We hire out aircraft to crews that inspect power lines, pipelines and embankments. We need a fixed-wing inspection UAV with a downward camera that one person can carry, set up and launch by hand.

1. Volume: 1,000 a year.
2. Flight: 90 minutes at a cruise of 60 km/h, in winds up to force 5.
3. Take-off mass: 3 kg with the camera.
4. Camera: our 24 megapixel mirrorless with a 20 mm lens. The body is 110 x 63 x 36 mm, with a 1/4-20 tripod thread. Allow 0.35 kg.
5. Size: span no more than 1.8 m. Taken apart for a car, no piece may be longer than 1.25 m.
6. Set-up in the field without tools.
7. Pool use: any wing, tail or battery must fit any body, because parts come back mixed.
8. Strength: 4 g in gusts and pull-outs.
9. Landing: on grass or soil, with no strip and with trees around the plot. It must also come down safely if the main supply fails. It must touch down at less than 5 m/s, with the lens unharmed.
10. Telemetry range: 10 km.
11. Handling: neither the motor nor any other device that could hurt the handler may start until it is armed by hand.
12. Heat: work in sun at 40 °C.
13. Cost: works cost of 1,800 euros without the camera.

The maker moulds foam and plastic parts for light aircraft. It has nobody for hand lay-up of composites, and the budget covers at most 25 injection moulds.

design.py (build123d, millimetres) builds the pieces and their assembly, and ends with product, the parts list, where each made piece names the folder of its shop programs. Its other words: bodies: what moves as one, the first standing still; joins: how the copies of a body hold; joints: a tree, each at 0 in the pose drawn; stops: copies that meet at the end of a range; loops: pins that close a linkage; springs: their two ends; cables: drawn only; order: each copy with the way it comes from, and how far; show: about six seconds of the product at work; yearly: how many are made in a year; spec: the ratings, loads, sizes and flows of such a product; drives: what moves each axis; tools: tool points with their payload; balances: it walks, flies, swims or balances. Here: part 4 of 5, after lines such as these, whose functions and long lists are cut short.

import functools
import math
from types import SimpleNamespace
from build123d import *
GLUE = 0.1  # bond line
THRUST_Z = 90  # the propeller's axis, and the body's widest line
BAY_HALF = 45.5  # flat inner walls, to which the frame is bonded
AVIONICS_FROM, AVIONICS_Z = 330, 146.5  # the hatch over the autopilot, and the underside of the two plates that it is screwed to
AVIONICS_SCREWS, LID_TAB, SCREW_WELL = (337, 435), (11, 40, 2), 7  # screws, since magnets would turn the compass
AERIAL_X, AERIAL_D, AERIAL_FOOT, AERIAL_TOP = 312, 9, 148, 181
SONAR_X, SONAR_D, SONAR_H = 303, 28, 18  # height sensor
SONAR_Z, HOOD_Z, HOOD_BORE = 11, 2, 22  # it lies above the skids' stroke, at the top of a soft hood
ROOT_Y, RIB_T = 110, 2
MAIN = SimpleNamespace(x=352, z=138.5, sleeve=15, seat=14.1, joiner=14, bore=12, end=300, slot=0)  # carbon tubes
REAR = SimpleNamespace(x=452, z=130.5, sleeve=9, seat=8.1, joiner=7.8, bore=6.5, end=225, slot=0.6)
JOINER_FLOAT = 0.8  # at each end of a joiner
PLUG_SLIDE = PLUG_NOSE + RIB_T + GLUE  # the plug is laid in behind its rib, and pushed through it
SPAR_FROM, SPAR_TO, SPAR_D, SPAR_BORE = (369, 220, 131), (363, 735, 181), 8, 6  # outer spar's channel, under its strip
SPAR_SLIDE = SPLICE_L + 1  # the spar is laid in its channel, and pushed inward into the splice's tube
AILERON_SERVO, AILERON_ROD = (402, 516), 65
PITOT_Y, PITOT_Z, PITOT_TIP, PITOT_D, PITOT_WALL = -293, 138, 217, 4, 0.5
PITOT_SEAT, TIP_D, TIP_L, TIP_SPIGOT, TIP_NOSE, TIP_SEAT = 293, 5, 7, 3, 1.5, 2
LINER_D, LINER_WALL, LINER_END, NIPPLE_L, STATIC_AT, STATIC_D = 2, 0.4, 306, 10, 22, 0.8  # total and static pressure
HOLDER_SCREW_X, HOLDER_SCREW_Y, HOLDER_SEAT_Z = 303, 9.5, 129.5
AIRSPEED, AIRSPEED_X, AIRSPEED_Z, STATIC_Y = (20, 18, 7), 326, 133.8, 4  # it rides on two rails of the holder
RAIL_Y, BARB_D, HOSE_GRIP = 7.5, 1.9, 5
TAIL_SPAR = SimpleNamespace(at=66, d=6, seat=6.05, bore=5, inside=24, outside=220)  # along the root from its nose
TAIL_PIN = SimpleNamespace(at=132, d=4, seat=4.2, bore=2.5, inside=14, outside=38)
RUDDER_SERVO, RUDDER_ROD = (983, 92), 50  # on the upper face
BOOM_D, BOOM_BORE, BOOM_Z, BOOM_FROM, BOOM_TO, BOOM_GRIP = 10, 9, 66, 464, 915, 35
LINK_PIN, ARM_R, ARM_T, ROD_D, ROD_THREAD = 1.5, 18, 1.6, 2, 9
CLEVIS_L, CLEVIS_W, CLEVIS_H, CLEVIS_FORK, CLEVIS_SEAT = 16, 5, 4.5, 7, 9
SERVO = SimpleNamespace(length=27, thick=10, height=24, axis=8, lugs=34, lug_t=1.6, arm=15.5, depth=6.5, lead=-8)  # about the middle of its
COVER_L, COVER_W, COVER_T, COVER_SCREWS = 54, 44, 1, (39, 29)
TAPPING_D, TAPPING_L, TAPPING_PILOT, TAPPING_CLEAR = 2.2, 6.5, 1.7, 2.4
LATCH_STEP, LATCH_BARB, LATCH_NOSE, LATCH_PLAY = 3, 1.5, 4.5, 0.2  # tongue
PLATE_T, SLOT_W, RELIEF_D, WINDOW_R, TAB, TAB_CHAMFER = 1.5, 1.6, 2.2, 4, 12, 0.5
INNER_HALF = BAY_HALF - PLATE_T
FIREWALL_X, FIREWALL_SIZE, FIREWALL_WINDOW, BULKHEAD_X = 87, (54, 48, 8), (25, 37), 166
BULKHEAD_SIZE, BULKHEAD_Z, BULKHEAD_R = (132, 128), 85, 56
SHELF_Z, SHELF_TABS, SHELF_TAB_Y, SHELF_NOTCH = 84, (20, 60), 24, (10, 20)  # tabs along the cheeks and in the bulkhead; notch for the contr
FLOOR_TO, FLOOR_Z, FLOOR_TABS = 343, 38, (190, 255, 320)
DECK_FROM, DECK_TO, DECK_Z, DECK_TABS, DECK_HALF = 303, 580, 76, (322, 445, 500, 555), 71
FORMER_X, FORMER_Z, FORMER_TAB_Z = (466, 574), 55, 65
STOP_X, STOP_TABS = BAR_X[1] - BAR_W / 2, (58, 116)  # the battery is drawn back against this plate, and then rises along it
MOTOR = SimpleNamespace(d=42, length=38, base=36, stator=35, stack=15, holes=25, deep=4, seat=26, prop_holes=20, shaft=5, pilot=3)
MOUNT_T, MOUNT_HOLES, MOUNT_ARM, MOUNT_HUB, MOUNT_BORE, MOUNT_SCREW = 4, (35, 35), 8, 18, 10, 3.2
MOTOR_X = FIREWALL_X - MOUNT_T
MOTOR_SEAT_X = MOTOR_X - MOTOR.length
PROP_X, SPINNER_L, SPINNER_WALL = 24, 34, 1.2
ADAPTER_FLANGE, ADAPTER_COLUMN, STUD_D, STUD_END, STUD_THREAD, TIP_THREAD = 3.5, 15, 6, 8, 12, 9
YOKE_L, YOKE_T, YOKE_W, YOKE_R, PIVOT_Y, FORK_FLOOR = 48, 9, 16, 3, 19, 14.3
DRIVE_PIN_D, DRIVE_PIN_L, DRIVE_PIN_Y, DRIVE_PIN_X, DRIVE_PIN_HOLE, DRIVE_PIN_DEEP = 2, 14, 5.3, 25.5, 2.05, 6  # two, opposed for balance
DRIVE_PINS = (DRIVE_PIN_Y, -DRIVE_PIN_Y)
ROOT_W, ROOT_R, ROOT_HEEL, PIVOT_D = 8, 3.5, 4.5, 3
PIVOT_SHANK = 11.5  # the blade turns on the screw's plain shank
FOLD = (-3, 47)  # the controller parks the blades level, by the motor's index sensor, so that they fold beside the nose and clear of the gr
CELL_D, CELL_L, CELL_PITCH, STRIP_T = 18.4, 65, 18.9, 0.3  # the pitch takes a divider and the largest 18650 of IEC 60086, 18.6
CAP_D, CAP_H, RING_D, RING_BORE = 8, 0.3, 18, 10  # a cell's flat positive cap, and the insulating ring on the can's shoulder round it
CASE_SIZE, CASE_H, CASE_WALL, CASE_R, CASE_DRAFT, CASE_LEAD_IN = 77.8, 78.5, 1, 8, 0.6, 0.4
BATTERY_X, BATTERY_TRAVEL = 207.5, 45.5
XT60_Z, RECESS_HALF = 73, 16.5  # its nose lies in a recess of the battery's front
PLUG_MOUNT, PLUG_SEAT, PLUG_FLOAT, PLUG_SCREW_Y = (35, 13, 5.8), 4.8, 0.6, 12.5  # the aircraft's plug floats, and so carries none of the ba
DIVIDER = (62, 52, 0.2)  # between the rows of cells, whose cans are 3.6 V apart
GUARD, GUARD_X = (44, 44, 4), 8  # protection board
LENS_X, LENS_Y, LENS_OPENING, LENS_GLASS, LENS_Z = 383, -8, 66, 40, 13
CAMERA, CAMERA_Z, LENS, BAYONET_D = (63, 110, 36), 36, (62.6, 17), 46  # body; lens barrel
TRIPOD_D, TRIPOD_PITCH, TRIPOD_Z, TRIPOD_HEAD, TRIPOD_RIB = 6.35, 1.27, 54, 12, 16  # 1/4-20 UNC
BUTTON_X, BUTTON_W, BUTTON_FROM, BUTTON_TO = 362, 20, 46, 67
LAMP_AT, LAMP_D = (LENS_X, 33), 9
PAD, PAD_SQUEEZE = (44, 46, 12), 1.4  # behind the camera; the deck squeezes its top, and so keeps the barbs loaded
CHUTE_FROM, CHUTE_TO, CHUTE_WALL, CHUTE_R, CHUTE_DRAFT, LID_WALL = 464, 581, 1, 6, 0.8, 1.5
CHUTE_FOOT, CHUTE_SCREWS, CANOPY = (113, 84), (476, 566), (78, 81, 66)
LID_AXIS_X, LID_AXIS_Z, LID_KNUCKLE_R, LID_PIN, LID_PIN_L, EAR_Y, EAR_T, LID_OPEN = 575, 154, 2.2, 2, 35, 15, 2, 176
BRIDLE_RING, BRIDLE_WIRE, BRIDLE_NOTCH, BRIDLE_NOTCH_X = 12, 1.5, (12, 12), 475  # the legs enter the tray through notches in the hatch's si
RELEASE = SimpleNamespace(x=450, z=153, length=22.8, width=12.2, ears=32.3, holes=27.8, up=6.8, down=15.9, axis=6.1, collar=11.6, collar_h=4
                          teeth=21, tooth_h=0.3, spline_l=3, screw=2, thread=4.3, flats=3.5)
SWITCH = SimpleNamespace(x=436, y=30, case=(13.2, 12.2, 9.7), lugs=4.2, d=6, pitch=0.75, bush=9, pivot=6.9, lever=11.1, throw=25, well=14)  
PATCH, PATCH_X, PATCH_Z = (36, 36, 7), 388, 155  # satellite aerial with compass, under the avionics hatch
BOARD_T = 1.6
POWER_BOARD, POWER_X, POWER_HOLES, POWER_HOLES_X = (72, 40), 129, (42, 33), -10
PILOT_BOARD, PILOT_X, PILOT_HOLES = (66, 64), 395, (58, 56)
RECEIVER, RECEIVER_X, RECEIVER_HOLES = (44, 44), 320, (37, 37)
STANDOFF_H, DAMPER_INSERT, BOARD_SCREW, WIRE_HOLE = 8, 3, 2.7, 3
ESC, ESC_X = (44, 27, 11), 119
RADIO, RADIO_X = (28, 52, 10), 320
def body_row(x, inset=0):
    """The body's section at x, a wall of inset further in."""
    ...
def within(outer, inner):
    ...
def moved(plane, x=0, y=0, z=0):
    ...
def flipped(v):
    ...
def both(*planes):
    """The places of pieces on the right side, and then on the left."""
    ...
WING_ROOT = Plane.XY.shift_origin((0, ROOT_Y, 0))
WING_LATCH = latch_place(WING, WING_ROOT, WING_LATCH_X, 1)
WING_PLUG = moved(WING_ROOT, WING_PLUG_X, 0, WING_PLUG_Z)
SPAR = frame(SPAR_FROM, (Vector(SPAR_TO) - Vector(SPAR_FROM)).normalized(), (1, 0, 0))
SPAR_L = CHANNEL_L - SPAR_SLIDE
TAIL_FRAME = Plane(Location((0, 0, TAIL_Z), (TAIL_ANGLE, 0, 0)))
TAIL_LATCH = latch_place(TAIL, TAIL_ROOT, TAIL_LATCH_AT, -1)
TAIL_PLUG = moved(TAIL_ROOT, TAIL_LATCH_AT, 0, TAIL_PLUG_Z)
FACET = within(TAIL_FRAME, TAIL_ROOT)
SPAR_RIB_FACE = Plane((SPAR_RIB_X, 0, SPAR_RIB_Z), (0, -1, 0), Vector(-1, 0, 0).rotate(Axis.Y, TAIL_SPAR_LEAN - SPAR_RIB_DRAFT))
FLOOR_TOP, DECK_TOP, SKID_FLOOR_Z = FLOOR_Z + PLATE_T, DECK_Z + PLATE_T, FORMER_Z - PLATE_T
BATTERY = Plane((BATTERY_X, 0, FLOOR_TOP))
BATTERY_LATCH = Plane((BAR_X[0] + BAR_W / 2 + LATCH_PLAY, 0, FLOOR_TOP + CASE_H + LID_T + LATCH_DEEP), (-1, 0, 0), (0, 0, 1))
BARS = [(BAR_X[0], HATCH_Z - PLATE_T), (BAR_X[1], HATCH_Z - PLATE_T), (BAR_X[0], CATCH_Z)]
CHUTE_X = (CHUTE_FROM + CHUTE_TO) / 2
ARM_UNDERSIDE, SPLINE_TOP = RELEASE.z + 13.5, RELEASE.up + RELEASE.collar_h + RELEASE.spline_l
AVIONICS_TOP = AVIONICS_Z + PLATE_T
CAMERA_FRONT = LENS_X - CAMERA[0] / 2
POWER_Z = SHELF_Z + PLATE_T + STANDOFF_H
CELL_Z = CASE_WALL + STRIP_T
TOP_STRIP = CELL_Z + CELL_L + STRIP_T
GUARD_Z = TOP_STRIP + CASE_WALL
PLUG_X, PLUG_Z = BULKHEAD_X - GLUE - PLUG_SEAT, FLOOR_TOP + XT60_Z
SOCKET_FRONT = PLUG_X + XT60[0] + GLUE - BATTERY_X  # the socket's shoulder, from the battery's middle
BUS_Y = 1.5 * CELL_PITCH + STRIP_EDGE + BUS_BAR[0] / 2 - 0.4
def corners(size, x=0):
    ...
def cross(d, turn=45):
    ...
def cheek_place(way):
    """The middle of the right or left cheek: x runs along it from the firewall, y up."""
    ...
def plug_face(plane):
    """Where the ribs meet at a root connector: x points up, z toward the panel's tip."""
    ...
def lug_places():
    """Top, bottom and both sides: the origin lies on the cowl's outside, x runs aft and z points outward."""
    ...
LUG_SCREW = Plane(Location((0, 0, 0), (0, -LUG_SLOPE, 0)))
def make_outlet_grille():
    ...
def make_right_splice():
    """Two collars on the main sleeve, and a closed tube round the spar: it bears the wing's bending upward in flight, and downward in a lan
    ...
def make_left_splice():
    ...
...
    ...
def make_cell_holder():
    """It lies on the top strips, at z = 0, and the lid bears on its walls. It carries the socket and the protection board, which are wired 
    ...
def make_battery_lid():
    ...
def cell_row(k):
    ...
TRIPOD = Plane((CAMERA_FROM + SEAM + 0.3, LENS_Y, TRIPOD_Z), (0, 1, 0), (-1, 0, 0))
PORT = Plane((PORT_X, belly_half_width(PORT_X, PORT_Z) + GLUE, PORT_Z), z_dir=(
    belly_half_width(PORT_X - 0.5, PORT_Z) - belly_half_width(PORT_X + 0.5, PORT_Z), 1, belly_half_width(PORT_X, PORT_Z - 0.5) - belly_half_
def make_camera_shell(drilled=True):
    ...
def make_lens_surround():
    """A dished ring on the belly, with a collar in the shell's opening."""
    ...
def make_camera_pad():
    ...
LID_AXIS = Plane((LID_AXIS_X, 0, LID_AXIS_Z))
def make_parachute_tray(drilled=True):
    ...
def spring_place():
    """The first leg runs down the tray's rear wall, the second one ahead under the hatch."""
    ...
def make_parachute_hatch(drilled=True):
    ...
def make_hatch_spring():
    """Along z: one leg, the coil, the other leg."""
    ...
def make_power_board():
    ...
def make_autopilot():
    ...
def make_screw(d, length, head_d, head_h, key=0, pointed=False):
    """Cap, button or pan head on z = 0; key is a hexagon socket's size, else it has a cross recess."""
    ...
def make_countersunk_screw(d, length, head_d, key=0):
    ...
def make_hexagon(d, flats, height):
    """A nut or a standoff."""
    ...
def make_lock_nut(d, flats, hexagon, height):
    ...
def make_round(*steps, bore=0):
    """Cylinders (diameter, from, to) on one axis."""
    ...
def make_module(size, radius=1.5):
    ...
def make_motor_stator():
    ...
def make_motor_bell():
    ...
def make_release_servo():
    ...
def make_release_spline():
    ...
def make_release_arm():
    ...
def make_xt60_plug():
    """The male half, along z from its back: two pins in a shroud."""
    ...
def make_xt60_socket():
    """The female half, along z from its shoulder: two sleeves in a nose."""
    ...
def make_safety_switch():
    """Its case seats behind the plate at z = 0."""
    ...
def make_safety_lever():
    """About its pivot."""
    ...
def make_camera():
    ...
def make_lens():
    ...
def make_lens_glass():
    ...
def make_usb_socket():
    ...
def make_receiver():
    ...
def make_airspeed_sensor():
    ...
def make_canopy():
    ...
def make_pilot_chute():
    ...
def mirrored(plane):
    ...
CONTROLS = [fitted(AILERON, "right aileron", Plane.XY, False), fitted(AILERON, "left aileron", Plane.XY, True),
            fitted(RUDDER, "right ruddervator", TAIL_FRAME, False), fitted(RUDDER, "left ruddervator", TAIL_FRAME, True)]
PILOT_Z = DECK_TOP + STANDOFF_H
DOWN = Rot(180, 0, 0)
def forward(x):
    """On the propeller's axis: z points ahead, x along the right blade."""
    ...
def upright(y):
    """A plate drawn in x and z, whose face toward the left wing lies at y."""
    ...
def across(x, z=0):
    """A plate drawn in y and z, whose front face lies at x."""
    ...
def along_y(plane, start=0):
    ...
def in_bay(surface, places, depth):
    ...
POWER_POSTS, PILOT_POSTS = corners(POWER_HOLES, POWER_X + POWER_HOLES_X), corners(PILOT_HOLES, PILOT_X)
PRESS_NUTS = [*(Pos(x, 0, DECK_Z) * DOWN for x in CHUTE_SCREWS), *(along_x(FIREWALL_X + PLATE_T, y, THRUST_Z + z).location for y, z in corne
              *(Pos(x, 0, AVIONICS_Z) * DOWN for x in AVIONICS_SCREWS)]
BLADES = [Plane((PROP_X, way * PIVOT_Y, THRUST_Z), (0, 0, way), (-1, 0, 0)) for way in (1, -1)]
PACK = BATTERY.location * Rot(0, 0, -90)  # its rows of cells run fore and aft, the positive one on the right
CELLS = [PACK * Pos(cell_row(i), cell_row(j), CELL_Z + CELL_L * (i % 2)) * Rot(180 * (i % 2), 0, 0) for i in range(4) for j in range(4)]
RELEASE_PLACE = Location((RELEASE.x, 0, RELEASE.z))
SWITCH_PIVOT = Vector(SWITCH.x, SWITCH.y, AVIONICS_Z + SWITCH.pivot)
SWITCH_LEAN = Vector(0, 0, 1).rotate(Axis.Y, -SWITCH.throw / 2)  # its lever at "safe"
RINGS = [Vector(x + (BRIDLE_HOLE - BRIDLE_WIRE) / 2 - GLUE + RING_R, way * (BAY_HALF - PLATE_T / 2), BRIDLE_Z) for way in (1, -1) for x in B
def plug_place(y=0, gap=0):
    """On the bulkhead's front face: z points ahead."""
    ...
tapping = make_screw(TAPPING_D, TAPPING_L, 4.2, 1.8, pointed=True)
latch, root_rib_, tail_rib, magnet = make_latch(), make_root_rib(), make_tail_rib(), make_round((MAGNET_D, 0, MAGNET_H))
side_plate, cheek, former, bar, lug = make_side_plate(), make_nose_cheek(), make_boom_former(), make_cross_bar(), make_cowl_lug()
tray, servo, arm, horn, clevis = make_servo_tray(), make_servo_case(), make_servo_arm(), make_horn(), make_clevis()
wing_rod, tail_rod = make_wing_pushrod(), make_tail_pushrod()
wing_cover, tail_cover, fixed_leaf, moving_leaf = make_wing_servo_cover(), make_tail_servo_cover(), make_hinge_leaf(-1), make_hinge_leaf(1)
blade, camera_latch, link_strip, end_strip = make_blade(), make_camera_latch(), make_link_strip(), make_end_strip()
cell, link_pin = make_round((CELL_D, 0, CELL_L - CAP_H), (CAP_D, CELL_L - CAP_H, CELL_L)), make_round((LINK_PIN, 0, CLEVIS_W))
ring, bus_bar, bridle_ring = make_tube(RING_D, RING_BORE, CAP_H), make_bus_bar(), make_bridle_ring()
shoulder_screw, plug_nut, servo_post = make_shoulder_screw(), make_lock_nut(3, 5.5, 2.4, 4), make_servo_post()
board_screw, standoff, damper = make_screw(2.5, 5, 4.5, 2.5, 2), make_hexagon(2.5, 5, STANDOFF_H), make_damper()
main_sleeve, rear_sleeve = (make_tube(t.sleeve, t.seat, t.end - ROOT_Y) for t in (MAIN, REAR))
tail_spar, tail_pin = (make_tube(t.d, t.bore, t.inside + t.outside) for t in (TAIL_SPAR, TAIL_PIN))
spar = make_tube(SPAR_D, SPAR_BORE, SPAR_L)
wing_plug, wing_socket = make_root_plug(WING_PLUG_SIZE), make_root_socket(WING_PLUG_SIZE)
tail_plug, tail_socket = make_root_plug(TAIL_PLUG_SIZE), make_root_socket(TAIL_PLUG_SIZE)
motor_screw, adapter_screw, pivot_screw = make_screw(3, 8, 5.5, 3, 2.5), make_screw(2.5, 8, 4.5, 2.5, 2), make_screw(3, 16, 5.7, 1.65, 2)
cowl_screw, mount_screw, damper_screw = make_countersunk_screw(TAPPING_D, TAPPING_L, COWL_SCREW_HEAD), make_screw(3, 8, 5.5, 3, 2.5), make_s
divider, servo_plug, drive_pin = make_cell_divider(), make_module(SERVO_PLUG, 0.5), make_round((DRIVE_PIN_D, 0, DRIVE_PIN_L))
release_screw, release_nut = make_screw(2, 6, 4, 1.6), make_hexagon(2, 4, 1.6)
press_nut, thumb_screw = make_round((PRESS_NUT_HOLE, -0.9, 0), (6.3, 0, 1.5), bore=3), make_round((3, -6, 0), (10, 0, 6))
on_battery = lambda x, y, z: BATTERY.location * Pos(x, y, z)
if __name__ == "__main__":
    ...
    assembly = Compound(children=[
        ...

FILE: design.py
        Pos() * make_outlet_grille(),  # Outlet grille-1
        *[upright(y) * side_plate for y in (INNER_HALF, -BAY_HALF)],  # Side plate
        across(BULKHEAD_X, BULKHEAD_Z) * make_bulkhead(),  # Bulkhead-1
        across(FIREWALL_X, THRUST_Z) * make_firewall(),  # Firewall-1
        *[cheek_place(way).offset(-PLATE_T / 2).location * cheek for way in (1, -1)],  # Nose cheek
        Pos(0, 0, SHELF_Z) * make_nose_shelf(),  # Nose shelf-1
        Pos(0, 0, FLOOR_Z) * make_battery_floor(),  # Battery floor-1
        Pos(0, 0, SKID_FLOOR_Z) * make_skid_floor(),  # Skid floor-1
        Pos(0, 0, DECK_Z) * make_deck(),  # Deck-1
        *[across(x) * former for x in FORMER_X],  # Boom former
        *[Pos(x, 0, z) * bar for x, z in BARS],  # Cross bar
        across(STOP_X) * make_battery_stop(),  # Battery stop-1
        Pos(AVIONICS_SCREWS[0], 0, AVIONICS_Z) * make_lid_bar(),  # Lid bar-1
        Pos(0, 0, AVIONICS_Z) * make_top_plate(),  # Top plate-1
        across(BOOM_FROM, BOOM_Z) * make_tube(BOOM_D, BOOM_BORE, BOOM_TO - BOOM_FROM),  # Boom-1
        upright(-PLATE_T / 2) * make_keel(),  # Keel-1
        Pos() * make_boom_plug(),  # Boom plug-1
        FACET.location * make_right_tail_socket(),  # Right tail socket-1
        mirrored(FACET).location * make_left_tail_socket(),  # Left tail socket-1
        SPAR_RIB_FACE.offset(GLUE).location * make_tail_former(),  # Tail former-1
        along_y(Plane((MAIN.x, 0, MAIN.z)), -ROOT_Y).location * make_tube(MAIN.sleeve, MAIN.seat, 2 * ROOT_Y),  # Main body sleeve-1
        along_y(Plane((REAR.x, 0, REAR.z)), -ROOT_Y).location * make_tube(REAR.sleeve, REAR.seat, 2 * ROOT_Y),  # Rear body sleeve-1
        along_y(Plane((MAIN.x, 0, MAIN.z)), JOINER_FLOAT - MAIN.end).location * make_tube(MAIN.joiner, MAIN.bore, 2 * (MAIN.end - JOINER_FLOAT)),  # Main joiner-1
        along_y(Plane((REAR.x, 0, REAR.z)), JOINER_FLOAT - REAR.end).location * make_tube(REAR.joiner, REAR.bore, 2 * (REAR.end - JOINER_FLOAT)),  # Rear joiner-1
        *[Pos(0, way * (ROOT_Y + side * RIB_T / 2), 0) * root_rib_ for side in (-1, 1) for way in (1, -1)],  # Root rib
        Pos() * make_right_wing(),  # Right wing-1
        Pos() * make_left_wing(),  # Left wing-1
        Pos() * make_right_wing_lid(),  # Right wing lid-1
        Pos() * make_left_wing_lid(),  # Left wing lid-1
        Pos() * make_right_spar_strip(),  # Right spar strip-1
        Pos() * make_left_spar_strip(),  # Left spar strip-1
        *[place * main_sleeve for place in both(along_y(moved(WING_ROOT, MAIN.x, 0, MAIN.z)))],  # Main wing sleeve
        *[place * rear_sleeve for place in both(along_y(moved(WING_ROOT, REAR.x, 0, REAR.z)))],  # Rear wing sleeve
        *[place * spar for place in both(along_y(SPAR))],  # Wing spar
        Pos() * make_right_splice(),  # Right splice-1
        Pos() * make_left_splice(),  # Left splice-1
        *[place * wing_plug for place in both(plug_face(WING_PLUG))],  # Wing plug
        *[place * wing_socket for place in both(plug_face(WING_PLUG))],  # Wing socket
        *[place * latch for place in [*both(WING_LATCH), *both(within(TAIL_FRAME, TAIL_LATCH))]],  # Latch
        CONTROLS[0].hinge.location * make_right_aileron(),  # Right aileron-1
        CONTROLS[1].hinge.location * make_left_aileron(),  # Left aileron-1
        TAIL_FRAME.location * make_right_tail(),  # Right tail-1
        mirrored(TAIL_FRAME).location * make_left_tail(),  # Left tail-1
        TAIL_FRAME.location * make_right_tail_lid(),  # Right tail lid-1
        mirrored(TAIL_FRAME).location * make_left_tail_lid(),  # Left tail lid-1
        CONTROLS[2].hinge.location * make_right_ruddervator(),  # Right ruddervator-1
        CONTROLS[3].hinge.location * make_left_ruddervator(),  # Left ruddervator-1
        *[place * tail_rib for place in both(moved(FACET, y=RIB_T / 2))],  # Tail rib
        *[place * tail_spar for place in both(along_y(moved(FACET, TAIL_SPAR.at), -TAIL_SPAR.inside))],  # Tail spar
        *[place * tail_pin for place in both(along_y(moved(FACET, TAIL_PIN.at), -TAIL_PIN.inside))],  # Tail pin
        *[place * tail_plug for place in both(plug_face(within(TAIL_FRAME, TAIL_PLUG)))],  # Tail plug
        *[place * tail_socket for place in both(plug_face(within(TAIL_FRAME, TAIL_PLUG)))],  # Tail receptacle
        *[c.bay.location * tray for c in CONTROLS],  # Servo tray
        *[c.servo.location * servo for c in CONTROLS],  # Servo
        *[c.plug.location * servo_plug for c in CONTROLS],  # Servo plug
        *[c.arm.location * arm for c in CONTROLS],  # Servo arm
        *[place * tapping for c in CONTROLS for place in in_bay(c, servo_screws(), SERVO.depth - SERVO.lug_t / 2)],  # Servo screw
        *[c.cover.location * wing_cover for c in CONTROLS[:2]],  # Wing servo cover
        *[c.cover.location * tail_cover for c in CONTROLS[2:]],  # Tail servo cover
        *[place * tapping for c in CONTROLS for place in in_bay(c, corners(COVER_SCREWS), 0)],  # Cover screw
        *[leaf.location * fixed_leaf for c in CONTROLS for leaf in c.leaves],  # Fixed leaf
        *[leaf.location * moving_leaf for c in CONTROLS for leaf in c.leaves],  # Moving leaf
        *[c.horn.location * horn for c in CONTROLS],  # Horn
        *[c.rod.location * wing_rod for c in CONTROLS[:2]],  # Wing pushrod
        *[c.rod.location * tail_rod for c in CONTROLS[2:]],  # Tail pushrod
        *[end.location * clevis for c in CONTROLS for end in (c.rod, c.eye)],  # Clevis
        *[end.offset(-CLEVIS_W / 2).location * link_pin for c in CONTROLS for end in (c.rod, c.eye)],  # Clevis pin
        Pos() * make_pitot_holder(),  # Pitot holder-1
        Pos() * make_sensor_cradle(),  # Sensor cradle-1
        *[Pos(x, y, HOLDER_SEAT_Z) * DOWN * tapping for x, y in holder_screws()],  # Holder screw
        along_x(PITOT_TIP, PITOT_Y, PITOT_Z).location * make_pitot_tip(),  # Pitot tip-1
        along_x(PITOT_TIP + TIP_L, PITOT_Y, PITOT_Z).location * make_pitot_tube(),  # Pitot tube-1
        along_x(LINER_END - LINER_L, PITOT_Y, PITOT_Z).location * make_pitot_liner(),  # Pitot liner-1
        along_x(LINER_END - NIPPLE_L, PITOT_Y + STATIC_Y, PITOT_Z).location * make_static_nipple(),  # Static nipple-1
        Pos(AIRSPEED_X, PITOT_Y, AIRSPEED_Z) * make_airspeed_sensor(),  # Airspeed sensor-1
        forward(FIREWALL_X).location * make_motor_mount(),  # Motor mount-1
        *[forward(MOTOR_X).location * Pos(x, y) * mount_screw for x, y in corners(MOUNT_HOLES)],  # Mount screw
        forward(MOTOR_X).location * make_motor_stator(),  # Motor stator-1
        forward(MOTOR_X).location * make_motor_bell(),  # Motor bell-1
        *[along_x(FIREWALL_X, y, THRUST_Z + z).location * motor_screw for y, z in cross(MOTOR.holes)],  # Motor screw
        forward(MOTOR_SEAT_X).location * make_prop_adapter(),  # Prop adapter-1
        *[forward(MOTOR_SEAT_X).location * Pos(x, y, ADAPTER_FLANGE) * adapter_screw for x, y in cross(MOTOR.prop_holes)],  # Adapter screw
        *[along_x(DRIVE_PIN_X, y, THRUST_Z).location * drive_pin for y in DRIVE_PINS],  # Drive pin
        forward(SPINNER_L).location * make_back_plate(),  # Back plate-1
        forward(PROP_X).location * make_yoke(),  # Yoke-1
        *[place.location * blade for place in BLADES],  # Blade
        *[Plane((PROP_X, way * PIVOT_Y, THRUST_Z - way * YOKE_W / 2), (1, 0, 0), (0, 0, -way)).location * pivot_screw for way in (1, -1)],  # Pivot screw
        forward(PROP_X - YOKE_T / 2).location * make_round((12, 0, 1.6), bore=6.4),  # Prop washer-1
        forward(PROP_X - YOKE_T / 2 - 1.6).location * make_lock_nut(STUD_D, 10, 5.2, 7),  # Prop nut-1
        along_x(0, 0, THRUST_Z).location * make_spinner(),  # Spinner-1
        forward(0.04).location * make_countersunk_screw(3, 16, 6.72, 2),  # Spinner screw-1
        Pos(ESC_X, 0, SHELF_Z - ESC[2]) * make_module(ESC, 3),  # Motor controller-1
        Pos(POWER_X, 0, POWER_Z) * make_power_board(),  # Power board-1
        Pos(RECEIVER_X, 0, FLOOR_TOP) * make_receiver(),  # Satellite receiver-1
        Pos(PILOT_X, 0, PILOT_Z) * make_autopilot(),  # Autopilot-1
        *[Pos(x, y, SHELF_Z + PLATE_T) * standoff for x, y in POWER_POSTS],  # Standoff
        *[Pos(x, y, DECK_TOP) * damper for x, y in PILOT_POSTS],  # Damper
        *[Pos(x, y, SHELF_Z) * DOWN * board_screw for x, y in POWER_POSTS],  # Standoff screw
        *[Pos(x, y, POWER_Z + BOARD_T) * board_screw for x, y in POWER_POSTS],  # Board screw
        *[Pos(x, y, z) * turn * damper_screw for z, turn in ((DECK_Z, DOWN), (PILOT_Z + BOARD_T, Rot())) for x, y in PILOT_POSTS],  # Damper screw
        Pos(SWITCH.x, SWITCH.y, AVIONICS_Z) * make_safety_switch(),  # Safety switch-1
        Pos(SWITCH_PIVOT) * Rot(0, -SWITCH.throw / 2, 0) * make_safety_lever(),  # Safety lever-1
        Pos(SWITCH.x, SWITCH.y, AVIONICS_TOP) * make_hexagon(SWITCH.d, 8, 2),  # Switch nut-1
        Pos(RADIO_X, 0, DECK_TOP) * make_module(RADIO),  # Radio-1
        Pos(AERIAL_X, 0, 0) * make_round((AERIAL_D, AERIAL_FOOT, AERIAL_TOP - 1), (AERIAL_D - 2, AERIAL_FOOT, AERIAL_TOP)),  # Radio aerial-1
        Pos(PATCH_X, 0, PATCH_Z) * make_module(PATCH, 4),  # Satellite aerial-1
        Pos(SONAR_X, 0, SONAR_Z) * make_round((SONAR_D - GLUE, 0, SONAR_H)),  # Height sensor-1
        Pos(SONAR_X, 0, HOOD_Z) * make_tube(SONAR_D - GLUE, HOOD_BORE, SONAR_Z - HOOD_Z),  # Sensor hood-1
        across(PLUG_X, PLUG_Z) * make_xt60_plug(),  # Battery plug-1
        plug_place(gap=GLUE) * make_plug_mount(),  # Plug mount-1
        *[plug_place(way * PLUG_SCREW_Y) * shoulder_screw for way in (1, -1)],  # Plug screw
        *[along_x(BULKHEAD_X + PLATE_T, way * PLUG_SCREW_Y, PLUG_Z).location * plug_nut for way in (1, -1)],  # Plug nut
        BATTERY.location * make_battery_case(),  # Battery case-1
        on_battery(0, 0, CASE_H) * make_battery_lid(),  # Battery lid-1
        BATTERY_LATCH.location * latch,  # Battery latch-1
        on_battery(0, 0, TOP_STRIP) * make_cell_holder(),  # Cell holder-1
        BATTERY.location * across(SOCKET_FRONT, XT60_Z) * make_xt60_socket(),  # Battery socket-1
        on_battery(GUARD_X, 0, GUARD_Z) * make_module(GUARD),  # Protection board-1
        *[place * cell for place in CELLS],  # Cell
        *[place * Pos(0, 0, CELL_L - CAP_H) * ring for place in CELLS],  # Insulating ring
        *[PACK * across(k * CELL_PITCH - DIVIDER[2] / 2, CELL_Z + CELL_L / 2) * divider for k in (-1, 0, 1)],  # Cell divider
        *[PACK * Pos(x, 0, z) * link_strip for x, z in ((-CELL_PITCH, CASE_WALL), (CELL_PITCH, CASE_WALL), (0, CELL_Z + CELL_L))],  # Link strip
        *[PACK * Rot(0, 0, turn) * Pos(cell_row(3), 0, CELL_Z + CELL_L) * end_strip for turn in (180, 0)],  # End strip

        *[PACK * Pos(way * BUS_Y, 0, TOP_STRIP) * bus_bar for way in (-1, 1)],  # Bus bar
        Pos() * make_camera_shell(),  # Camera shell-1
        Pos() * make_lens_surround(),  # Lens surround-1
        *[place * camera_latch for place in both(Plane((BUTTON_X, 0, 0), (0, 1, 0), (0, 0, 1)))],  # Camera latch
        Pos(*LAMP_AT, body_row(LAMP_AT[0])[2] + 1) * make_round((LAMP_D, 0, 6)),  # Lamp window-1
        Pos(LENS_X, 0, CAMERA_Z) * make_camera(),  # Camera-1
        Pos(LENS_X, LENS_Y, CAMERA_Z) * make_lens(),  # Lens-1
        Pos(LENS_X, LENS_Y, LENS_Z + 1) * make_lens_glass(),  # Lens glass-1
        across(CAMERA_FRONT + CAMERA[0], DECK_Z + PAD_SQUEEZE - PAD[1] / 2) * make_camera_pad(),  # Camera pad-1
        PORT.location * make_usb_socket(),  # USB socket-1
        TRIPOD.location * make_countersunk_screw(TRIPOD_D, 9.5, TRIPOD_HEAD, 4),  # Tripod screw-1
        Pos() * make_parachute_tray(),  # Parachute tray-1
        Pos() * make_parachute_hatch(),  # Parachute hatch-1
        along_y(LID_AXIS, -LID_PIN_L / 2).location * make_round((LID_PIN, 0, LID_PIN_L)),  # Hatch pin-1
        spring_place() * make_hatch_spring(),  # Hatch spring-1
        Pos(CHUTE_X, 0, DECK_TOP + CHUTE_WALL) * make_canopy(),  # Parachute-1
        Pos() * make_pilot_chute(),  # Pilot chute-1
        *[Pos(centre) * bridle_ring for centre in RINGS],  # Bridle ring
        *[place * press_nut for place in PRESS_NUTS],  # Press nut
        *[Pos(x, 0, DECK_TOP + CHUTE_WALL) * thumb_screw for x in CHUTE_SCREWS],  # Thumb screw
        RELEASE_PLACE * Rot(0, 0, 90) * make_release_servo(),  # Release servo-1
        RELEASE_PLACE * make_release_spline(),  # Release spline-1
        RELEASE_PLACE * make_release_arm(),  # Release arm-1
        Pos(RELEASE.x, 0, ARM_UNDERSIDE + 1.5) * make_screw(RELEASE.screw, 5, 4, 1.6),  # Arm screw-1
        *[Pos(x, y, RELEASE.z + 2.5) * release_screw for x, y in release_screws()],  # Release screw
        *[Pos(x, y, AVIONICS_TOP) * servo_post for x, y in release_screws()],  # Release post
        *[Pos(x, y, AVIONICS_Z) * DOWN * release_nut for x, y in release_screws()],  # Release nut
    ])


# ---- The product

def made(name, material, finish, **more):
    return {name: {"folder": name.lower().replace(" ", "_"), "material": material, "finish": finish, **more}}


def bought(name, what, finish=None, grams=None, material=None, **more):
    given = {"finish": finish, "grams": grams, "material": material}
    return {name: {"bought": what, **{key: value for key, value in given.items() if value}, **more}}


def carbon_tube(name, outside, bore, length):
    grams = math.pi / 4 * (outside ** 2 - bore ** 2) * length * CARBON_DENSITY / 1e6
    return bought(name, f"carbon fibre tube {outside} x {bore:g}, {length:g} long", "black plastic", round(grams, 1), "carbon fibre epoxy")


def tapped(d, pitch, start, end, male=False):
    return {"male": male, "d": d, "pitch": pitch, "from": list(start), "to": list(end)}


def threaded_rod(name, pitch):
    ends = ((CLEVIS_SEAT, 1), (pitch - CLEVIS_SEAT, -1))
    return made(name, "stainless steel 304", "stainless steel", threads=[tapped(ROD_D, 0.4, (x, 0, 0), (x + way * ROD_THREAD, 0, 0), True) for x, way in ends])


def copies(name, count=1, batch=0):
    return [f"{name}-{batch * count + k + 1}" for k in range(count)]


def put(what, way=None, travel=30, **more):
    step = {"put": [what] if isinstance(what, str) else what, **more}
    return {**step, "from": list(Vector(way).normalized()), "travel": travel} if way is not None else step


def group(name, steps, *how, **more):
    return [{"group": name, "steps": steps}, put("@" + name, *how, **more)]


def glued(to, *others, how="glue"):
    return [[other, to, how] for other in others]


UP, UNDER, AHEAD, AFT, RIGHT, LEFT = (Vector(v) for v in ((0, 0, 1), (0, 0, -1), (-1, 0, 0), (1, 0, 0), (0, 1, 0), (0, -1, 0)))
CARBON_DENSITY = 1550  # grams a litre
CARBON = "phenolic laminate"
WHITE, GREY, BLACK = "#f2f2f2 plastic", "#d9d9d9 plastic", "#1b1b1d plastic"
MOTOR_NAME = "brushless outrunner motor 3515, 700 KV, 14.4 V, 600 W, 45 A, two ball bearings, index Hall sensor"
SERVO_NAME = "digital wing servo 27 x 10 x 27, metal gears, 6 V, 0.35 N m, 0.09 s"
RELEASE_NAME = "micro servo 23 x 12 x 27, metal gears, 4.8 V, 0.18 N m"
SWITCH_NAME = "miniature changeover toggle, two poles, lamp in the lever's tip, M6x0.75 bush with loose nut, 3 A 30 V DC"
HINGE_NAME = "pinned nylon hinge 16 x 28"
CAMERA_NAME = "mirrorless camera kit, 24 megapixel APS-C with 20 mm f/2.8 lens, 8 V 3 W"

pieces = {
    **{k: v for side in ("Right", "Left") for name in ("shell", "wing", "wing lid", "spar strip", "aileron", "tail", "tail lid", "ruddervator")
       for k, v in made(f"{side} {name}", "foam", WHITE).items()},
    **made("Battery hatch", "foam", WHITE), **made("Avionics hatch", "foam", WHITE),
    **made("Front skid", "foam", "#e4e4e4 plastic"), **made("Rear skid", "foam", "#e4e4e4 plastic"), **made("Camera pad", "foam", "dark grey foam"),
    **made("Cowl", "PC-ABS", BLACK), **made("Cowl lug", "PC-ABS", BLACK), **made("Vent plate", "PC-ABS", GREY), **made("Outlet grille", "PC-ABS", BLACK),
    **{k: v for name in ("Side plate", "Battery floor", "Deck", "Boom former", "Cross bar", "Top plate", "Keel",
                         "Battery stop", "Lid bar", "Lid tab", "Skid floor", "Tail former")
       for k, v in made(name, CARBON, "#26282b plastic").items()},
    **{k: v for name in ("Bulkhead", "Firewall", "Nose cheek", "Nose shelf") for k, v in made(name, "FR4", "#26282b plastic").items()},  # glass-epoxy
    **made("Right tail socket", "PA6-GF30", WHITE), **made("Left tail socket", "PA6-GF30", WHITE),
    **{k: v for name in ("Pitot holder", "Sensor cradle", "Right splice", "Left splice", "Boom plug", "Plug mount") for k, v in made(name, "PA12", GREY).items()},
    **made("Root rib", "PA6-GF30", WHITE), **made("Tail rib", "PA6-GF30", WHITE), **made("Latch", "PA6", GREY), **made("Camera latch", "PA6", BLACK),
    "Battery latch": {"folder": "latch", "material": "PA6", "finish": GREY},
    **made("Servo tray", "ABS", WHITE), **made("Wing servo cover", "ABS", GREY), **made("Tail servo cover", "ABS", WHITE), **made("Horn", "PA6", WHITE),
    **threaded_rod("Wing pushrod", AILERON_ROD), **threaded_rod("Tail pushrod", RUDDER_ROD),
    **made("Pitot tip", "aluminium 6061-T6", "dark grey anodised"), **made("Pitot tube", "aluminium 6061-T6", "dark grey anodised"),
    **made("Pitot liner", "brass C260", "brass"), **made("Static nipple", "brass C260", "brass"),
    **made("Prop adapter", "aluminium 7075-T6", "aluminium"), **made("Back plate", "aluminium 6061-T6", "black anodised"),
    **made("Yoke", "aluminium 6061-T6", "black anodised"), **made("Motor mount", "aluminium 5052-H32", "black anodised"),
    **made("Blade", "PA6-GF30", "#3c3c3e plastic"), **made("Spinner", "PA6-GF30", "#3c3c3e plastic"),
    **made("Battery case", "PC-ABS V0", "dark grey plastic"), **made("Battery lid", "PC-ABS V0", "dark grey plastic"),
    **made("Cell holder", "PC-ABS V0", "dark grey plastic"), **made("Bus bar", "copper", "copper"),
    **made("Link strip", "steel DC01", "nickel"), **made("End strip", "steel DC01", "nickel"), **made("Cell divider", "PET", WHITE),
    **made("Camera shell", "PC-ABS", GREY), **made("Lens surround", "PC-ABS", BLACK),
    **made("Parachute tray", "ABS", GREY), **made("Parachute hatch", "ASA", WHITE),
    **made("Hatch spring", "stainless spring steel 301", "stainless steel", flexible=True),
    **made("Power board", "FR4", "green"), **made("Autopilot", "FR4", "green"),
    **carbon_tube("Boom", BOOM_D, BOOM_BORE, BOOM_TO - BOOM_FROM), **carbon_tube("Wing spar", SPAR_D, SPAR_BORE, SPAR_L),
    **{k: v for name, t in (("Main", MAIN), ("Rear", REAR)) for k, v in {
        **carbon_tube(f"{name} body sleeve", t.sleeve, t.seat, 2 * ROOT_Y), **carbon_tube(f"{name} wing sleeve", t.sleeve, t.seat, t.end - ROOT_Y),
        **carbon_tube(f"{name} joiner", t.joiner, t.bore, 2 * (t.end - JOINER_FLOAT))}.items()},
    **carbon_tube("Tail spar", TAIL_SPAR.d, TAIL_SPAR.bore, TAIL_SPAR.inside + TAIL_SPAR.outside),
    **carbon_tube("Tail pin", TAIL_PIN.d, TAIL_PIN.bore, TAIL_PIN.inside + TAIL_PIN.outside),
    **bought("Cowl screw", "countersunk tapping screw ISO 7050 ST2.2 x 6.5", "blackened steel", 0.15, "steel",
             threads=[tapped(TAPPING_D, -0.8, (0, 0, -1), (0, 0, -TAPPING_L), True)]),
    **bought("Servo screw", "TAPPING 2.2x6.5"),
    **bought("Cover screw", "TAPPING 2.2x6.5", "blackened steel"), **bought("Holder screw", "TAPPING 2.2x6.5", "blackened steel"),
    **bought("Magnet", "MAGNET 6x3"), **bought("Press nut", "CLINCH M3"),  # in laminate it is the broaching kind, with a knurled shank
    **bought("Cell", "lithium-ion cell 18650, 3.6 V 3.5 Ah, 10 A, 15 A peak", "green plastic", 48, "nickel-plated steel"),  # its can takes the strips' spot welds
    **bought("Insulating ring", "self-adhesive insulating ring for 18650 cells, 18 x 10 x 0.3", "green", 0.06, "fish paper"),
    **bought("Mount screw", "ISO4762 M3x8"), **bought("Motor screw", "ISO4762 M3x8"),
    **bought("Adapter screw", "ISO4762 M2.5x8"), **bought("Lid screw", "ISO7380 M3x6"), **bought("Plug nut", "ISO10511 M3"),
    **bought("Pivot screw", f"propeller pivot screw M3 x 16, button head, plain shank {PIVOT_SHANK}, class 12.9", "blackened steel", 1, "alloy steel 12.9",
             threads=[tapped(PIVOT_D, 0.5, (0, 0, -PIVOT_SHANK), (0, 0, -YOKE_W), True)]),
    **bought("Plug screw", "shoulder screw 4 x 6, M3, 12.9", "blackened steel", 1.7, "alloy steel 12.9", threads=[tapped(3, 0.5, (0, 0, -1.5), (0, 0, -7), True)]),
    **bought("Spinner screw", "ISO10642 M3x16", "blackened steel"), **bought("Prop nut", "ISO7040 M6"), **bought("Prop washer", "ISO7089 M6"),
    **bought("Drive pin", "ISO2338 2x14"), **bought("Hatch pin", f"ISO2338 {LID_PIN}x{LID_PIN_L}"),
    **bought("Clevis pin", "knurled brass pin 1.5 x 5, sold with the clevis", "brass", 0.08, "brass"),  # its knurl is not drawn
    **bought("Standoff screw", "ISO4762 M2.5x5"), **bought("Board screw", "ISO4762 M2.5x5"), **bought("Damper screw", "ISO4762 M2.5x4"),
    **bought("Release screw", "ISO7045 M2x6"), **bought("Release nut", "ISO4032 M2"),
    **bought("Release post", "male-female hexagon standoff M2 x 5 + 4, 3.5 across flats, brass", "brass", 0.4, "brass",
             threads=[tapped(RELEASE.screw, 0.4, (0, 0, RELEASE.z - AVIONICS_TOP), (0, 0, 0.8)), tapped(RELEASE.screw, 0.4, (0, 0, 0), (0, 0, -4), True)]),
    **bought("Safety switch", SWITCH_NAME, "black plastic", 4.4, "brass", threads=[tapped(SWITCH.d, SWITCH.pitch, (0, 0, 0.5), (0, 0, SWITCH.bush), True)]),
    **bought("Safety lever", SWITCH_NAME, "chrome", 0.9, "brass"),
    **bought("Switch nut", "thin panel nut M6x0.75, hexagon 8, 2 thick, brass", "nickel", 0.52, "brass", threads=[tapped(SWITCH.d, SWITCH.pitch, (0, 0, 0), (0, 0, 2))]),
    **bought("Standoff", "hexagon standoff M2.5 x 8, female-female, aluminium", "aluminium", 0.4, "aluminium", threads=[tapped(2.5, 0.45, (0, 0, 0), (0, 0, STANDOFF_H))]),
    **bought("Damper", "silicone damper 6 x 8 with two M2.5 inserts", "blue rubber", 0.8, "silicone on brass",
             threads=[tapped(2.5, 0.45, (0, 0, z), (0, 0, z + way * DAMPER_INSERT)) for z, way in ((0, 1), (STANDOFF_H, -1))]),
    **bought("Thumb screw", "knurled thumb screw M3 x 6, plain head 10 x 6", "aluminium", 1.3, "aluminium", threads=[tapped(3, 0.5, (0, 0, 0), (0, 0, -6), True)]),
    **bought("Tripod screw", "countersunk camera screw 1/4-20 UNC x 3/8", "stainless steel", 3, "stainless steel",
             threads=[tapped(TRIPOD_D, TRIPOD_PITCH, (0, 0, -3), (0, 0, -9.5), True)]),
    **bought("Motor stator", MOTOR_NAME, "copper", 88, "copper on silicon steel", threads=[tapped(3, 0.5, (x, y, 0), (x, y, MOTOR.deep + 1)) for x, y in cross(MOTOR.holes)]),
    **bought("Motor bell", MOTOR_NAME, "black anodised", 62, "aluminium and steel",
             threads=[tapped(2.5, 0.45, (x, y, MOTOR.length), (x, y, MOTOR.length - 4.9)) for x, y in cross(MOTOR.prop_holes)]),
    **bought("Motor controller", "brushless speed controller 60 A, 4S, with brake, enable input and propeller parking", "red plastic", 42, "circuit board in heat-shrink"),
    **bought("Servo", SERVO_NAME, "black plastic", 13.5, "glass-filled nylon"), **bought("Servo arm", SERVO_NAME, WHITE, 1, "nylon"),
    **bought("Release servo", RELEASE_NAME, "black plastic", 12.7, "glass-filled nylon"),
    **bought("Release spline", RELEASE_NAME, "brass", 0.7, "brass", threads=[tapped(RELEASE.screw, 0.4, (0, 0, SPLINE_TOP), (0, 0, SPLINE_TOP - RELEASE.thread))]),
    **bought("Release arm", "servo horn, 21 teeth, 23 long, aluminium", "aluminium", 0.8, "aluminium"), **bought("Arm screw", "ISO7045 M2x5"),
    **bought("Fixed leaf", HINGE_NAME, WHITE, 0.3, "nylon"), **bought("Moving leaf", HINGE_NAME, WHITE, 0.25, "nylon"),
    **bought("Clevis", "nylon clevis M2", WHITE, 0.3, "nylon", threads=[tapped(ROD_D, 0.4, (CLEVIS_L, 0, 0), (CLEVIS_SEAT - 1, 0, 0))]),  # its tight thread locks the rod
    **bought("Wing plug", "keyed blind-mate panel plug, 6 pins, 3 A", "black plastic", 2, "nylon"),
    **bought("Wing socket", "keyed blind-mate snap-in socket, floating, 6 pins, 3 A", "black plastic", 2, "nylon"),
    **bought("Tail plug", "keyed blind-mate panel plug, 3 pins, 3 A", "black plastic", 0.8, "nylon"),
    **bought("Tail receptacle", "keyed blind-mate snap-in socket, floating, 3 pins, 3 A", "black plastic", 0.8, "nylon"),
    **bought("Servo plug", "keyed in-line plug and socket, 3 pins, 2 A", WHITE, 0.3, "nylon"),  # both halves drawn as one
    **bought("Battery plug", "XT60 plug, male, 60 A", "yellow plastic", 3.5, "nylon"), **bought("Battery socket", "XT60 socket, female, 60 A", "yellow plastic", 3.5, "nylon"),
    **bought("Protection board", "lithium protection board 4S 60 A with balancer, fuse and thermistor", "green", 16, "FR4"),
    **bought("Airspeed sensor", "differential pressure sensor module, I2C, 5 V, 1.9 mm barbs", "green", 3.5, "FR4"),
    **bought("Satellite receiver", "RTK satellite receiver board with time pulse and event input, 5 V 0.8 W", "green", 12, "FR4"),
    **bought("Satellite aerial", "dual-band satellite patch aerial with compass, 5 V", "beige", 24, "ceramic"),
    **bought("Radio", "telemetry radio 900 MHz 1 W, 5 V, 10 km", "aluminium", 18, "aluminium"),
    **bought("Radio aerial", "stub aerial 900 MHz", "black plastic", 4, "ABS"),
    **bought("Height sensor", "ultrasonic height sensor, 5 V", "black plastic", 8, "ABS"),
    **bought("Sensor hood", f"sponge rubber tube {SONAR_D} x {HOOD_BORE}, {SONAR_Z - HOOD_Z} long", "black foam", 0.3, "foam"),
    **bought("Lamp window", "dark window plug 9 mm", "black plastic", 0.4, "PC"),  # the camera's own focusing lamp shines through it
    **bought("Camera", CAMERA_NAME, "black plastic", 225, "PC",
             threads=[tapped(TRIPOD_D, TRIPOD_PITCH, (-CAMERA[0] / 2, LENS_Y, TRIPOD_Z - CAMERA_Z), (7 - CAMERA[0] / 2, LENS_Y, TRIPOD_Z - CAMERA_Z))]),
    **bought("Lens", CAMERA_NAME, "black plastic", 64, "aluminium"), **bought("Lens glass", CAMERA_NAME, "#4a3fc8 plastic", 5, "glass"),
    **bought("USB socket", "round USB-C panel socket 12 mm with flat lead", "black plastic", 2, "nylon"),
    **bought("Parachute", "annular parachute 1.5 m, drag coefficient 2.2, ripstop nylon, packed with its lines", "orange fabric", 115, "fabric"),  # it sinks at 3.8 m/s
    **bought("Pilot chute", "spring pilot chute 0.3 m, 8 N when packed", "orange fabric", 12, "fabric"),
    **bought("Bridle ring", f"heavy split ring {BRIDLE_RING}, wire {BRIDLE_WIRE}, 60 kg", "stainless steel", 0.5, "stainless steel"),
}

bodies = {
    "airframe": ["Right shell-1"],
    "propeller": ["Motor bell-1", "Prop adapter-1", *copies("Adapter screw", 4), *copies("Drive pin", 2), "Back plate-1", "Yoke-1", *copies("Pivot screw", 2),
                  "Prop washer-1", "Prop nut-1", "Spinner-1", "Spinner screw-1"],
    "right blade": ["Blade-1"], "left blade": ["Blade-2"], "release arm": ["Release spline-1", "Release arm-1", "Arm screw-1"], "parachute hatch": ["Parachute hatch-1"],
    "safety lever": ["Safety lever-1"],
}
joints = [
    {"name": "propeller", "type": "hinge", "on": "airframe", "moves": "propeller", "at": [MOTOR_SEAT_X, 0, THRUST_Z], "axis": AHEAD},
    *({"name": f"{side} blade fold", "type": "hinge", "on": "propeller", "moves": f"{side} blade", "at": place.origin, "axis": -place.x_dir, "range": FOLD, "holds_by": "load"}
      for side, place in zip(("right", "left"), BLADES)),
    {"name": "parachute release", "type": "hinge", "on": "airframe", "moves": "release arm", "at": [RELEASE.x, 0, ARM_UNDERSIDE], "axis": UP, "range": [0, RELEASE.turn]},
    {"name": "parachute hatch", "type": "hinge", "on": "airframe", "moves": "parachute hatch", "at": LID_AXIS.origin, "axis": RIGHT, "range": [0, LID_OPEN],
     "after": {"parachute release": RELEASE.turn}, "holds_by": ["Release arm-1", "Parachute hatch-1"]},
    {"name": "safety switch", "type": "hinge", "on": "airframe", "moves": "safety lever", "at": SWITCH_PIVOT, "axis": RIGHT, "range": [0, SWITCH.throw],  # safe, armed
     "holds_by": ["Safety switch-1", "Safety lever-1"]},
]
drives = [  # none has a holding brake: the controller stops the propeller by shorting its phases
    {"joint": "propeller", "by": ["Motor stator-1", "Motor bell-1"], "rated": 0.4, "peak": 0.6, "speed": 8500 * 6, "brake": False},
    {"joint": "parachute release", "by": ["Release servo-1", "Release spline-1"], "rated": 0.06, "peak": 0.18, "speed": 600, "brake": False},
]
loops, joins, control_steps = [], [], []
for k, c in enumerate(CONTROLS):
    surface, panel_ = f"{c.name.capitalize()}-1", c.name.capitalize().replace("aileron", "wing").replace("ruddervator", "tail") + "-1"
    servo_, arm_, tray_, horn_, plug_ = (f"{n}-{k + 1}" for n in ("Servo", "Servo arm", "Servo tray", "Horn", "Servo plug"))
    cover_, rod_ = (f"{'Wing' if k < 2 else 'Tail'} {n}-{k % 2 + 1}" for n in ("servo cover", "pushrod"))
    fixed, moving, clevises, pins = copies("Fixed leaf", 3, k), copies("Moving leaf", 3, k), copies("Clevis", 2, k), copies("Clevis pin", 2, k)
    bodies |= {c.name: [surface, horn_, *moving], f"{c.name} arm": [arm_], f"{c.name} rod": [rod_, *clevises, *pins]}
    hinge = {"type": "hinge", "axis": c.hinge.y_dir}
    joints += [{"name": f"{c.name} servo", "on": "airframe", "moves": f"{c.name} arm", "at": c.arm.origin, "range": [round(a, 1) for a in c.swing], **hinge},
               {"name": f"{c.name} rod", "on": f"{c.name} arm", "moves": f"{c.name} rod", "at": c.rod.origin, **hinge},
               {"name": c.name, "on": "airframe", "moves": c.name, "at": c.hinge.origin, "range": c.throw, **hinge}]
    loops.append({"between": [f"{c.name} rod", c.name], "at": c.eye.origin, "axis": c.hinge.y_dir})
    drives.append({"joint": f"{c.name} servo", "by": [servo_, arm_], "rated": 0.12, "peak": 0.35, "speed": 660, "brake": False})
    joins += [*glued(panel_, tray_, *fixed), *glued(tray_, plug_), *glued(surface, horn_, *moving), *([pin, clevis_, "press"] for pin, clevis_ in zip(pins, clevises))]
    out = -c.bay.z_dir
    control_steps.append([
        put(tray_, out), put(plug_, out), put([servo_, arm_], out, 40), put(copies("Servo screw", 2, k), out), put(cover_, out), put(copies("Cover screw", 4, k), out),
        *group(c.name, [put(surface), *(put(list(pair), c.hinge.z_dir, 10) for pair in zip(fixed, moving)), put(horn_, c.hinge.z_dir)], c.hinge.z_dir, 40),
        *group(f"{c.name} rod", [put(rod_), put(clevises[0], -c.rod.x_dir, 10), put(clevises[1], c.rod.x_dir, 10)], c.hinge.z_dir), put(pins, c.rod.z_dir, 6)])


def rib_path(latch_frame, inward):
    """A rib slips over the latch's barb, and then sideways to its seat."""
    return [list(latch_frame.z_dir * (LATCH_BARB + 0.1)), list(inward * 20)]


def wing_steps(k):
    c, side, n = CONTROLS[k], ("Right", "Left")[k], k + 1
    latch_frame, below, along = c.place(WING_LATCH), -c.place(SPAR).z_dir, flipped(SPAR.y_dir) if k else SPAR.y_dir
    probe = [put("Sensor cradle-1", UNDER),  # the sensor is pushed into its hoses on the bench, and goes in with the probe
             *group("pitot probe", [put("Pitot holder-1"), put("Static nipple-1", AFT, 10), put("Pitot liner-1", AHEAD, 40), put("Pitot tube-1", AHEAD, 80),
                                    put("Pitot tip-1", AHEAD, 10), put("Airspeed sensor-1", AFT, 2 * HOSE_GRIP)], UNDER),
             put(copies("Holder screw", 2), UNDER)]
    return group(f"{side.lower()} wing", [
        put(f"{side} wing-1"), put(f"{side} splice-1", UP), put(f"Wing spar-{n}", path=[list(along * (SPAR_SLIDE - 0.5)), list(below * 30)]),
        put(f"{side} spar strip-1", below), put(f"Latch-{n}", latch_frame.z_dir, 15),
        put(f"Root rib-{n + 2}", path=rib_path(latch_frame, -c.out)), put([f"Main wing sleeve-{n}", f"Rear wing sleeve-{n}"], -c.out, 200),
        put(f"Wing plug-{n}", path=[list(c.out * PLUG_SLIDE), list(UP * 30)]), put(f"{side} wing lid-1", UP), *control_steps[k], *probe * k], c.out, 200)


def tail_steps(k):
    c, side, n = CONTROLS[k + 2], ("Right", "Left")[k], k + 1
    latch_frame = c.place(TAIL_LATCH)
    inward, above = latch_frame.x_dir, c.place(Plane.XY).z_dir
    return group(f"{side.lower()} tail", [
        put(f"{side} tail-1"), put(f"Latch-{n + 2}", latch_frame.z_dir, 15), put(f"Tail rib-{n}", path=rib_path(latch_frame, inward)),
        put([f"Tail spar-{n}", f"Tail pin-{n}"], inward, 230), put(f"Tail plug-{n}", path=[list(-inward * PLUG_SLIDE), list(above * 20)]),
        put(f"{side} tail lid-1", above), *control_steps[k + 2]], -inward, 40)


def stack_steps(plate_, board_, posts, below, above):
    return [put(plate_), put(posts, UP), put(below, UNDER, 10), put(board_, UP), put(above, UP, 10)]


CROSS_PLATES = ["Battery floor-1", "Skid floor-1", "Deck-1", *copies("Boom former", 2), *copies("Cross bar", 3), "Battery stop-1", "Lid bar-1", "Top plate-1"]
SHELLS = ["Right shell-1", "Left shell-1"]
joins += [
    *(join for plate_ in copies("Side plate", 2) for join in glued(plate_, *CROSS_PLATES, "Bulkhead-1", "Main body sleeve-1", "Rear body sleeve-1")),
    *(join for cheek_ in copies("Nose cheek", 2) for join in glued(cheek_, "Firewall-1", "Bulkhead-1", "Nose shelf-1")),
    *glued("Nose shelf-1", "Firewall-1", "Bulkhead-1"), *glued("Bulkhead-1", *copies("Cowl lug", 4)), *glued("Plug mount-1", "Battery plug-1"),
    *glued("Boom-1", *copies("Boom former", 2), "Keel-1", "Boom plug-1"), *glued("Keel-1", "Boom plug-1", "Tail former-1"),
    *glued("Right tail socket-1", "Left tail socket-1"),
    ["Press nut-7", "Lid bar-1", "press"], ["Press nut-8", "Top plate-1", "press"], *glued("Avionics hatch-1", *copies("Lid tab", 2)),
    *([f"Bridle ring-{k + 1}", f"Side plate-{k // 2 + 1}", "linked"] for k in range(4)),
    *glued("Deck-1", *copies("Press nut", 2), how="press"), *glued("Firewall-1", *copies("Press nut", 6)[2:], how="press"), SHELLS + ["glue"],
    *glued("Nose shelf-1", "Motor controller-1"), *glued("Deck-1", "Radio-1"),  # these four on foam tape that peels off
    *glued("Avionics hatch-1", "Satellite aerial-1"), *glued("Battery floor-1", "Satellite receiver-1"),
    *glued("Cross bar-1", *copies("Magnet", 2)), *glued("Cross bar-2", *copies("Magnet", 2, 1)), *glued("Battery hatch-1", *copies("Magnet", 4, 1)),
    *([f"Magnet-{n}", f"Magnet-{n + 4}", "magnet"] for n in range(1, 5)),
    *(join for shell_ in SHELLS for join in glued(shell_, "Bulkhead-1", "Front skid-1", "Rear skid-1", "Vent plate-1", "Outlet grille-1", "Radio aerial-1")),
    *glued("Front skid-1", "Height sensor-1", "Sensor hood-1"), *glued("Skid floor-1", "Boom former-1"),
    *glued("Prop adapter-1", *copies("Drive pin", 2)), *glued("Lens-1", "Lens glass-1"), *glued("Parachute tray-1", "Hatch pin-1"),
    ["Parachute-1", "Parachute tray-1", "rests"], ["Pilot chute-1", "Parachute-1", "rests"],
    *glued("Left wing-1", "Sensor cradle-1"), *glued("Pitot holder-1", "Airspeed sensor-1"),
    *glued("Pitot holder-1", "Pitot tube-1", "Pitot liner-1", "Static nipple-1"), *glued("Pitot tip-1", "Pitot tube-1", "Pitot liner-1"),
    *glued("Battery case-1", "Battery lid-1", "Cell holder-1", *copies("Link strip", 2)), *glued("Battery lid-1", "Battery latch-1"),
    *glued("Cell holder-1", "Protection board-1", "Battery socket-1"), *([f"Bus bar-{n}", f"End strip-{n}", "solder"] for n in (1, 2)),  # before the strips meet the cells
    *([ring_, cell_, "glue"] for ring_, cell_ in zip(copies("Insulating ring", 16), copies("Cell", 16))),
    *([f"Cell divider-{row + 1}", f"Cell-{4 * row + 1}", "glue"] for row in range(3)),  # self-adhesive
    *([f"Cell-{4 * row + j + 1}", strip, "weld"] for row in range(4) for j in range(4)
      for strip in (f"Link strip-{row // 2 + 1}", ("End strip-1", "Link strip-3", "Link strip-3", "End strip-2")[row])),
    ["Battery latch-1", "Cross bar-3", "snap"],
    *glued("Camera shell-1", "Lens surround-1", "Lamp window-1", "Camera pad-1", "USB socket-1", *copies("Camera latch", 2)), *glued("Deck-1", *copies("Camera latch", 2), how="snap"),
]
for n, side in enumerate(("Right", "Left"), 1):
    joins += [
        *glued(f"{side} shell-1", f"Side plate-{n}", f"Root rib-{n}", "Main body sleeve-1", "Rear body sleeve-1"),
        [f"Wing socket-{n}", f"Root rib-{n}", "snap"], *glued(f"Root rib-{n + 2}", f"Wing plug-{n}"),
        *glued(f"{side} wing-1", f"Wing spar-{n}", f"{side} spar strip-1", f"{side} wing lid-1", f"Latch-{n}", f"Root rib-{n + 2}",
               f"Main wing sleeve-{n}", f"Rear wing sleeve-{n}"),
        *glued(f"{side} splice-1", f"Wing spar-{n}", f"Main wing sleeve-{n}", f"{side} wing-1"),
        *glued(f"{side} tail-1", f"Latch-{n + 2}", f"Tail rib-{n}", f"Tail spar-{n}", f"Tail pin-{n}", f"{side} tail lid-1"),
        [f"Tail receptacle-{n}", f"{side} tail socket-1", "snap"], *glued(f"Tail rib-{n}", f"Tail plug-{n}"),
        [f"Latch-{n}", f"Root rib-{n}", "snap"], [f"Latch-{n + 2}", f"{side} tail socket-1", "snap"],
        *glued(f"{side} tail socket-1", "Keel-1", "Tail former-1", f"{side} shell-1")]

order = [
    put("Side plate-1"),
    put(["Battery floor-1", "Skid floor-1"], LEFT),
    *group("deck", [*stack_steps("Deck-1", "Autopilot-1", copies("Damper", 4), copies("Damper screw", 4), copies("Damper screw", 4, 1)),
                    put("Radio-1", UP), put(copies("Press nut", 2), UNDER, 10)], LEFT, 40),
    put(copies("Boom former", 2), LEFT), put(copies("Cross bar", 3), LEFT), put("Battery stop-1", LEFT),
    *group("lid bar", [put("Lid bar-1"), put("Press nut-7", UNDER, 10)], LEFT),
    *group("top plate", [
        put("Top plate-1"), put("Press nut-8", UNDER, 10), put(copies("Release post", 2), UP), put(copies("Release nut", 2), UNDER, 10),
        put(["Safety switch-1", "Safety lever-1"], path=[[0, 0, -SWITCH.bush], list(-SWITCH_LEAN * 20)]),
        put("Switch nut-1", path=[[0, 0, SWITCH.bush - PLATE_T], list(SWITCH_LEAN * 20)]),
        put(["Release servo-1", "Release spline-1"], UP), put(copies("Release screw", 2), UP)], LEFT),
    put("Side plate-2", LEFT, 40), put(copies("Magnet", 4), UP, 10),
    put(["Main body sleeve-1", "Rear body sleeve-1"], LEFT, 180), put("Boom-1", AFT, 130),
    *group("keel", [put("Keel-1"), put("Boom plug-1", AHEAD, 90)], AFT, 50),
    *(step for k, (side, way) in enumerate((("Right", RIGHT), ("Left", LEFT))) for step in group(f"{side.lower()} socket", [
        put(f"{side} tail socket-1"), put(f"Tail receptacle-{k + 1}", -CONTROLS[k + 2].place(TAIL_LATCH).x_dir, 15)], way)),
    put("Tail former-1", SPAR_RIB_FACE.z_dir, 15),
    *group("nose", [
        *stack_steps("Nose shelf-1", "Power board-1", *(copies(name, 4) for name in ("Standoff", "Standoff screw", "Board screw"))), put("Motor controller-1", UNDER),
        put("Nose cheek-1", -cheek_place(1).z_dir), put("Nose cheek-2", cheek_place(-1).z_dir),
        *group("firewall", [put("Firewall-1"), put(copies("Press nut", 6)[2:], AFT, 10)], AHEAD),
        *group("bulkhead", [put("Bulkhead-1"), put(copies("Cowl lug", 4), AHEAD, 10), *group("plug", [put("Plug mount-1"), put("Battery plug-1", AFT, 10)], AHEAD, 15),
                            put(copies("Plug screw", 2), AHEAD, 15), put(copies("Plug nut", 2), AFT, 10)], AFT)], AHEAD),
    put("Right shell-1", RIGHT, 120),
    put("Radio aerial-1", LEFT, 80), put("Left shell-1", LEFT, 120),
    *group("front skid", [put("Front skid-1"), put("Height sensor-1", UNDER, 40), put("Sensor hood-1", UNDER)], UNDER, 60),
    put("Rear skid-1", UNDER, 60), put("Outlet grille-1", UNDER), put("Vent plate-1", UNDER),
    put("Root rib-1", RIGHT, 10), put("Root rib-2", LEFT, 10), put("Wing socket-1", RIGHT, 15), put("Wing socket-2", LEFT, 15),
    put("Satellite receiver-1", path=[[0, 0, 10], [-70, 0, 0], [0, 0, 130]]), put(copies("Bridle ring", 4), in_place="opened"),
    *group("motor", [put("Motor mount-1"), put(["Motor stator-1", "Motor bell-1"], AHEAD), put(copies("Motor screw", 4), AFT, 10),
                     put("Prop adapter-1", AHEAD, 10), put(copies("Adapter screw", 4), AHEAD, 40), put(copies("Drive pin", 2), AHEAD)], AHEAD),
    put(copies("Mount screw", 4), AHEAD, 50), put("Cowl-1", AHEAD, 200),
    *(put(f"Cowl screw-{k + 1}", within(place, LUG_SCREW).z_dir, 10) for k, place in enumerate(lug_places())),
    put("Back plate-1", AHEAD),
    # The blades come as a matched pair. Yoke and blades are then balanced on a mandrel to 0.9 g mm (G6.3 at 8500 rpm), by scraping the heavy blade's back.
    *group("yoke", [put("Yoke-1"), put("Blade-1", RIGHT), put("Blade-2", LEFT), put("Pivot screw-1", UNDER), put("Pivot screw-2", UP)], AHEAD),
    put("Prop washer-1", AHEAD), put("Prop nut-1", AHEAD), put("Spinner-1", AHEAD, 40), put("Spinner screw-1", AHEAD),
    *group("camera", [
        put("Camera shell-1"), put(["Lens surround-1", "Lamp window-1"], UNDER), put("Camera latch-1", LEFT, 20), put("Camera latch-2", RIGHT, 20),
        put("USB socket-1", PORT.z_dir, 15), put(["Camera-1", "Lens-1", "Lens glass-1"], UP, 80), put("Tripod screw-1", AHEAD), put("Camera pad-1", UP, 50)], UNDER, 90),
    *group("avionics hatch", [put("Avionics hatch-1"), put([*copies("Lid tab", 2), "Satellite aerial-1"], UNDER)], UP, 40), put(copies("Lid screw", 2), UP),
    put("Parachute tray-1", UP, 100), put(copies("Thumb screw", 2), UP, 100), put("Parachute-1", UP, 100), put("Pilot chute-1", UP),
    put("Hatch spring-1", UP), put("Parachute hatch-1", UP), put("Hatch pin-1", RIGHT, 40), put("Release arm-1", UP, 10), put("Arm screw-1", UP, 10),
    *group("battery", [
        put("Battery case-1"),
        *group("cells", [
            put(copies("Link strip", 2)),
            *(step for k, place in enumerate(CELLS, 1) for step in group(f"cell {k}", [put(f"Cell-{k}"), put(f"Insulating ring-{k}", Plane(place).z_dir, 5)], UP)),
            put(copies("Cell divider", 3), UP, 70), put("Link strip-3", UP),
            *(step for n in (1, 2) for step in group(f"pole {n}", [put(f"End strip-{n}"), put(f"Bus bar-{n}", UP)], UP))], UP, 90),
        *group("holder", [put("Cell holder-1"), put(["Battery socket-1", "Protection board-1"], UP)], UP),
        *group("lid", [put("Battery lid-1"), put("Battery latch-1", UP)], UP)],
        path=[[BATTERY_TRAVEL, 0, 0], [0, 0, 140]]),
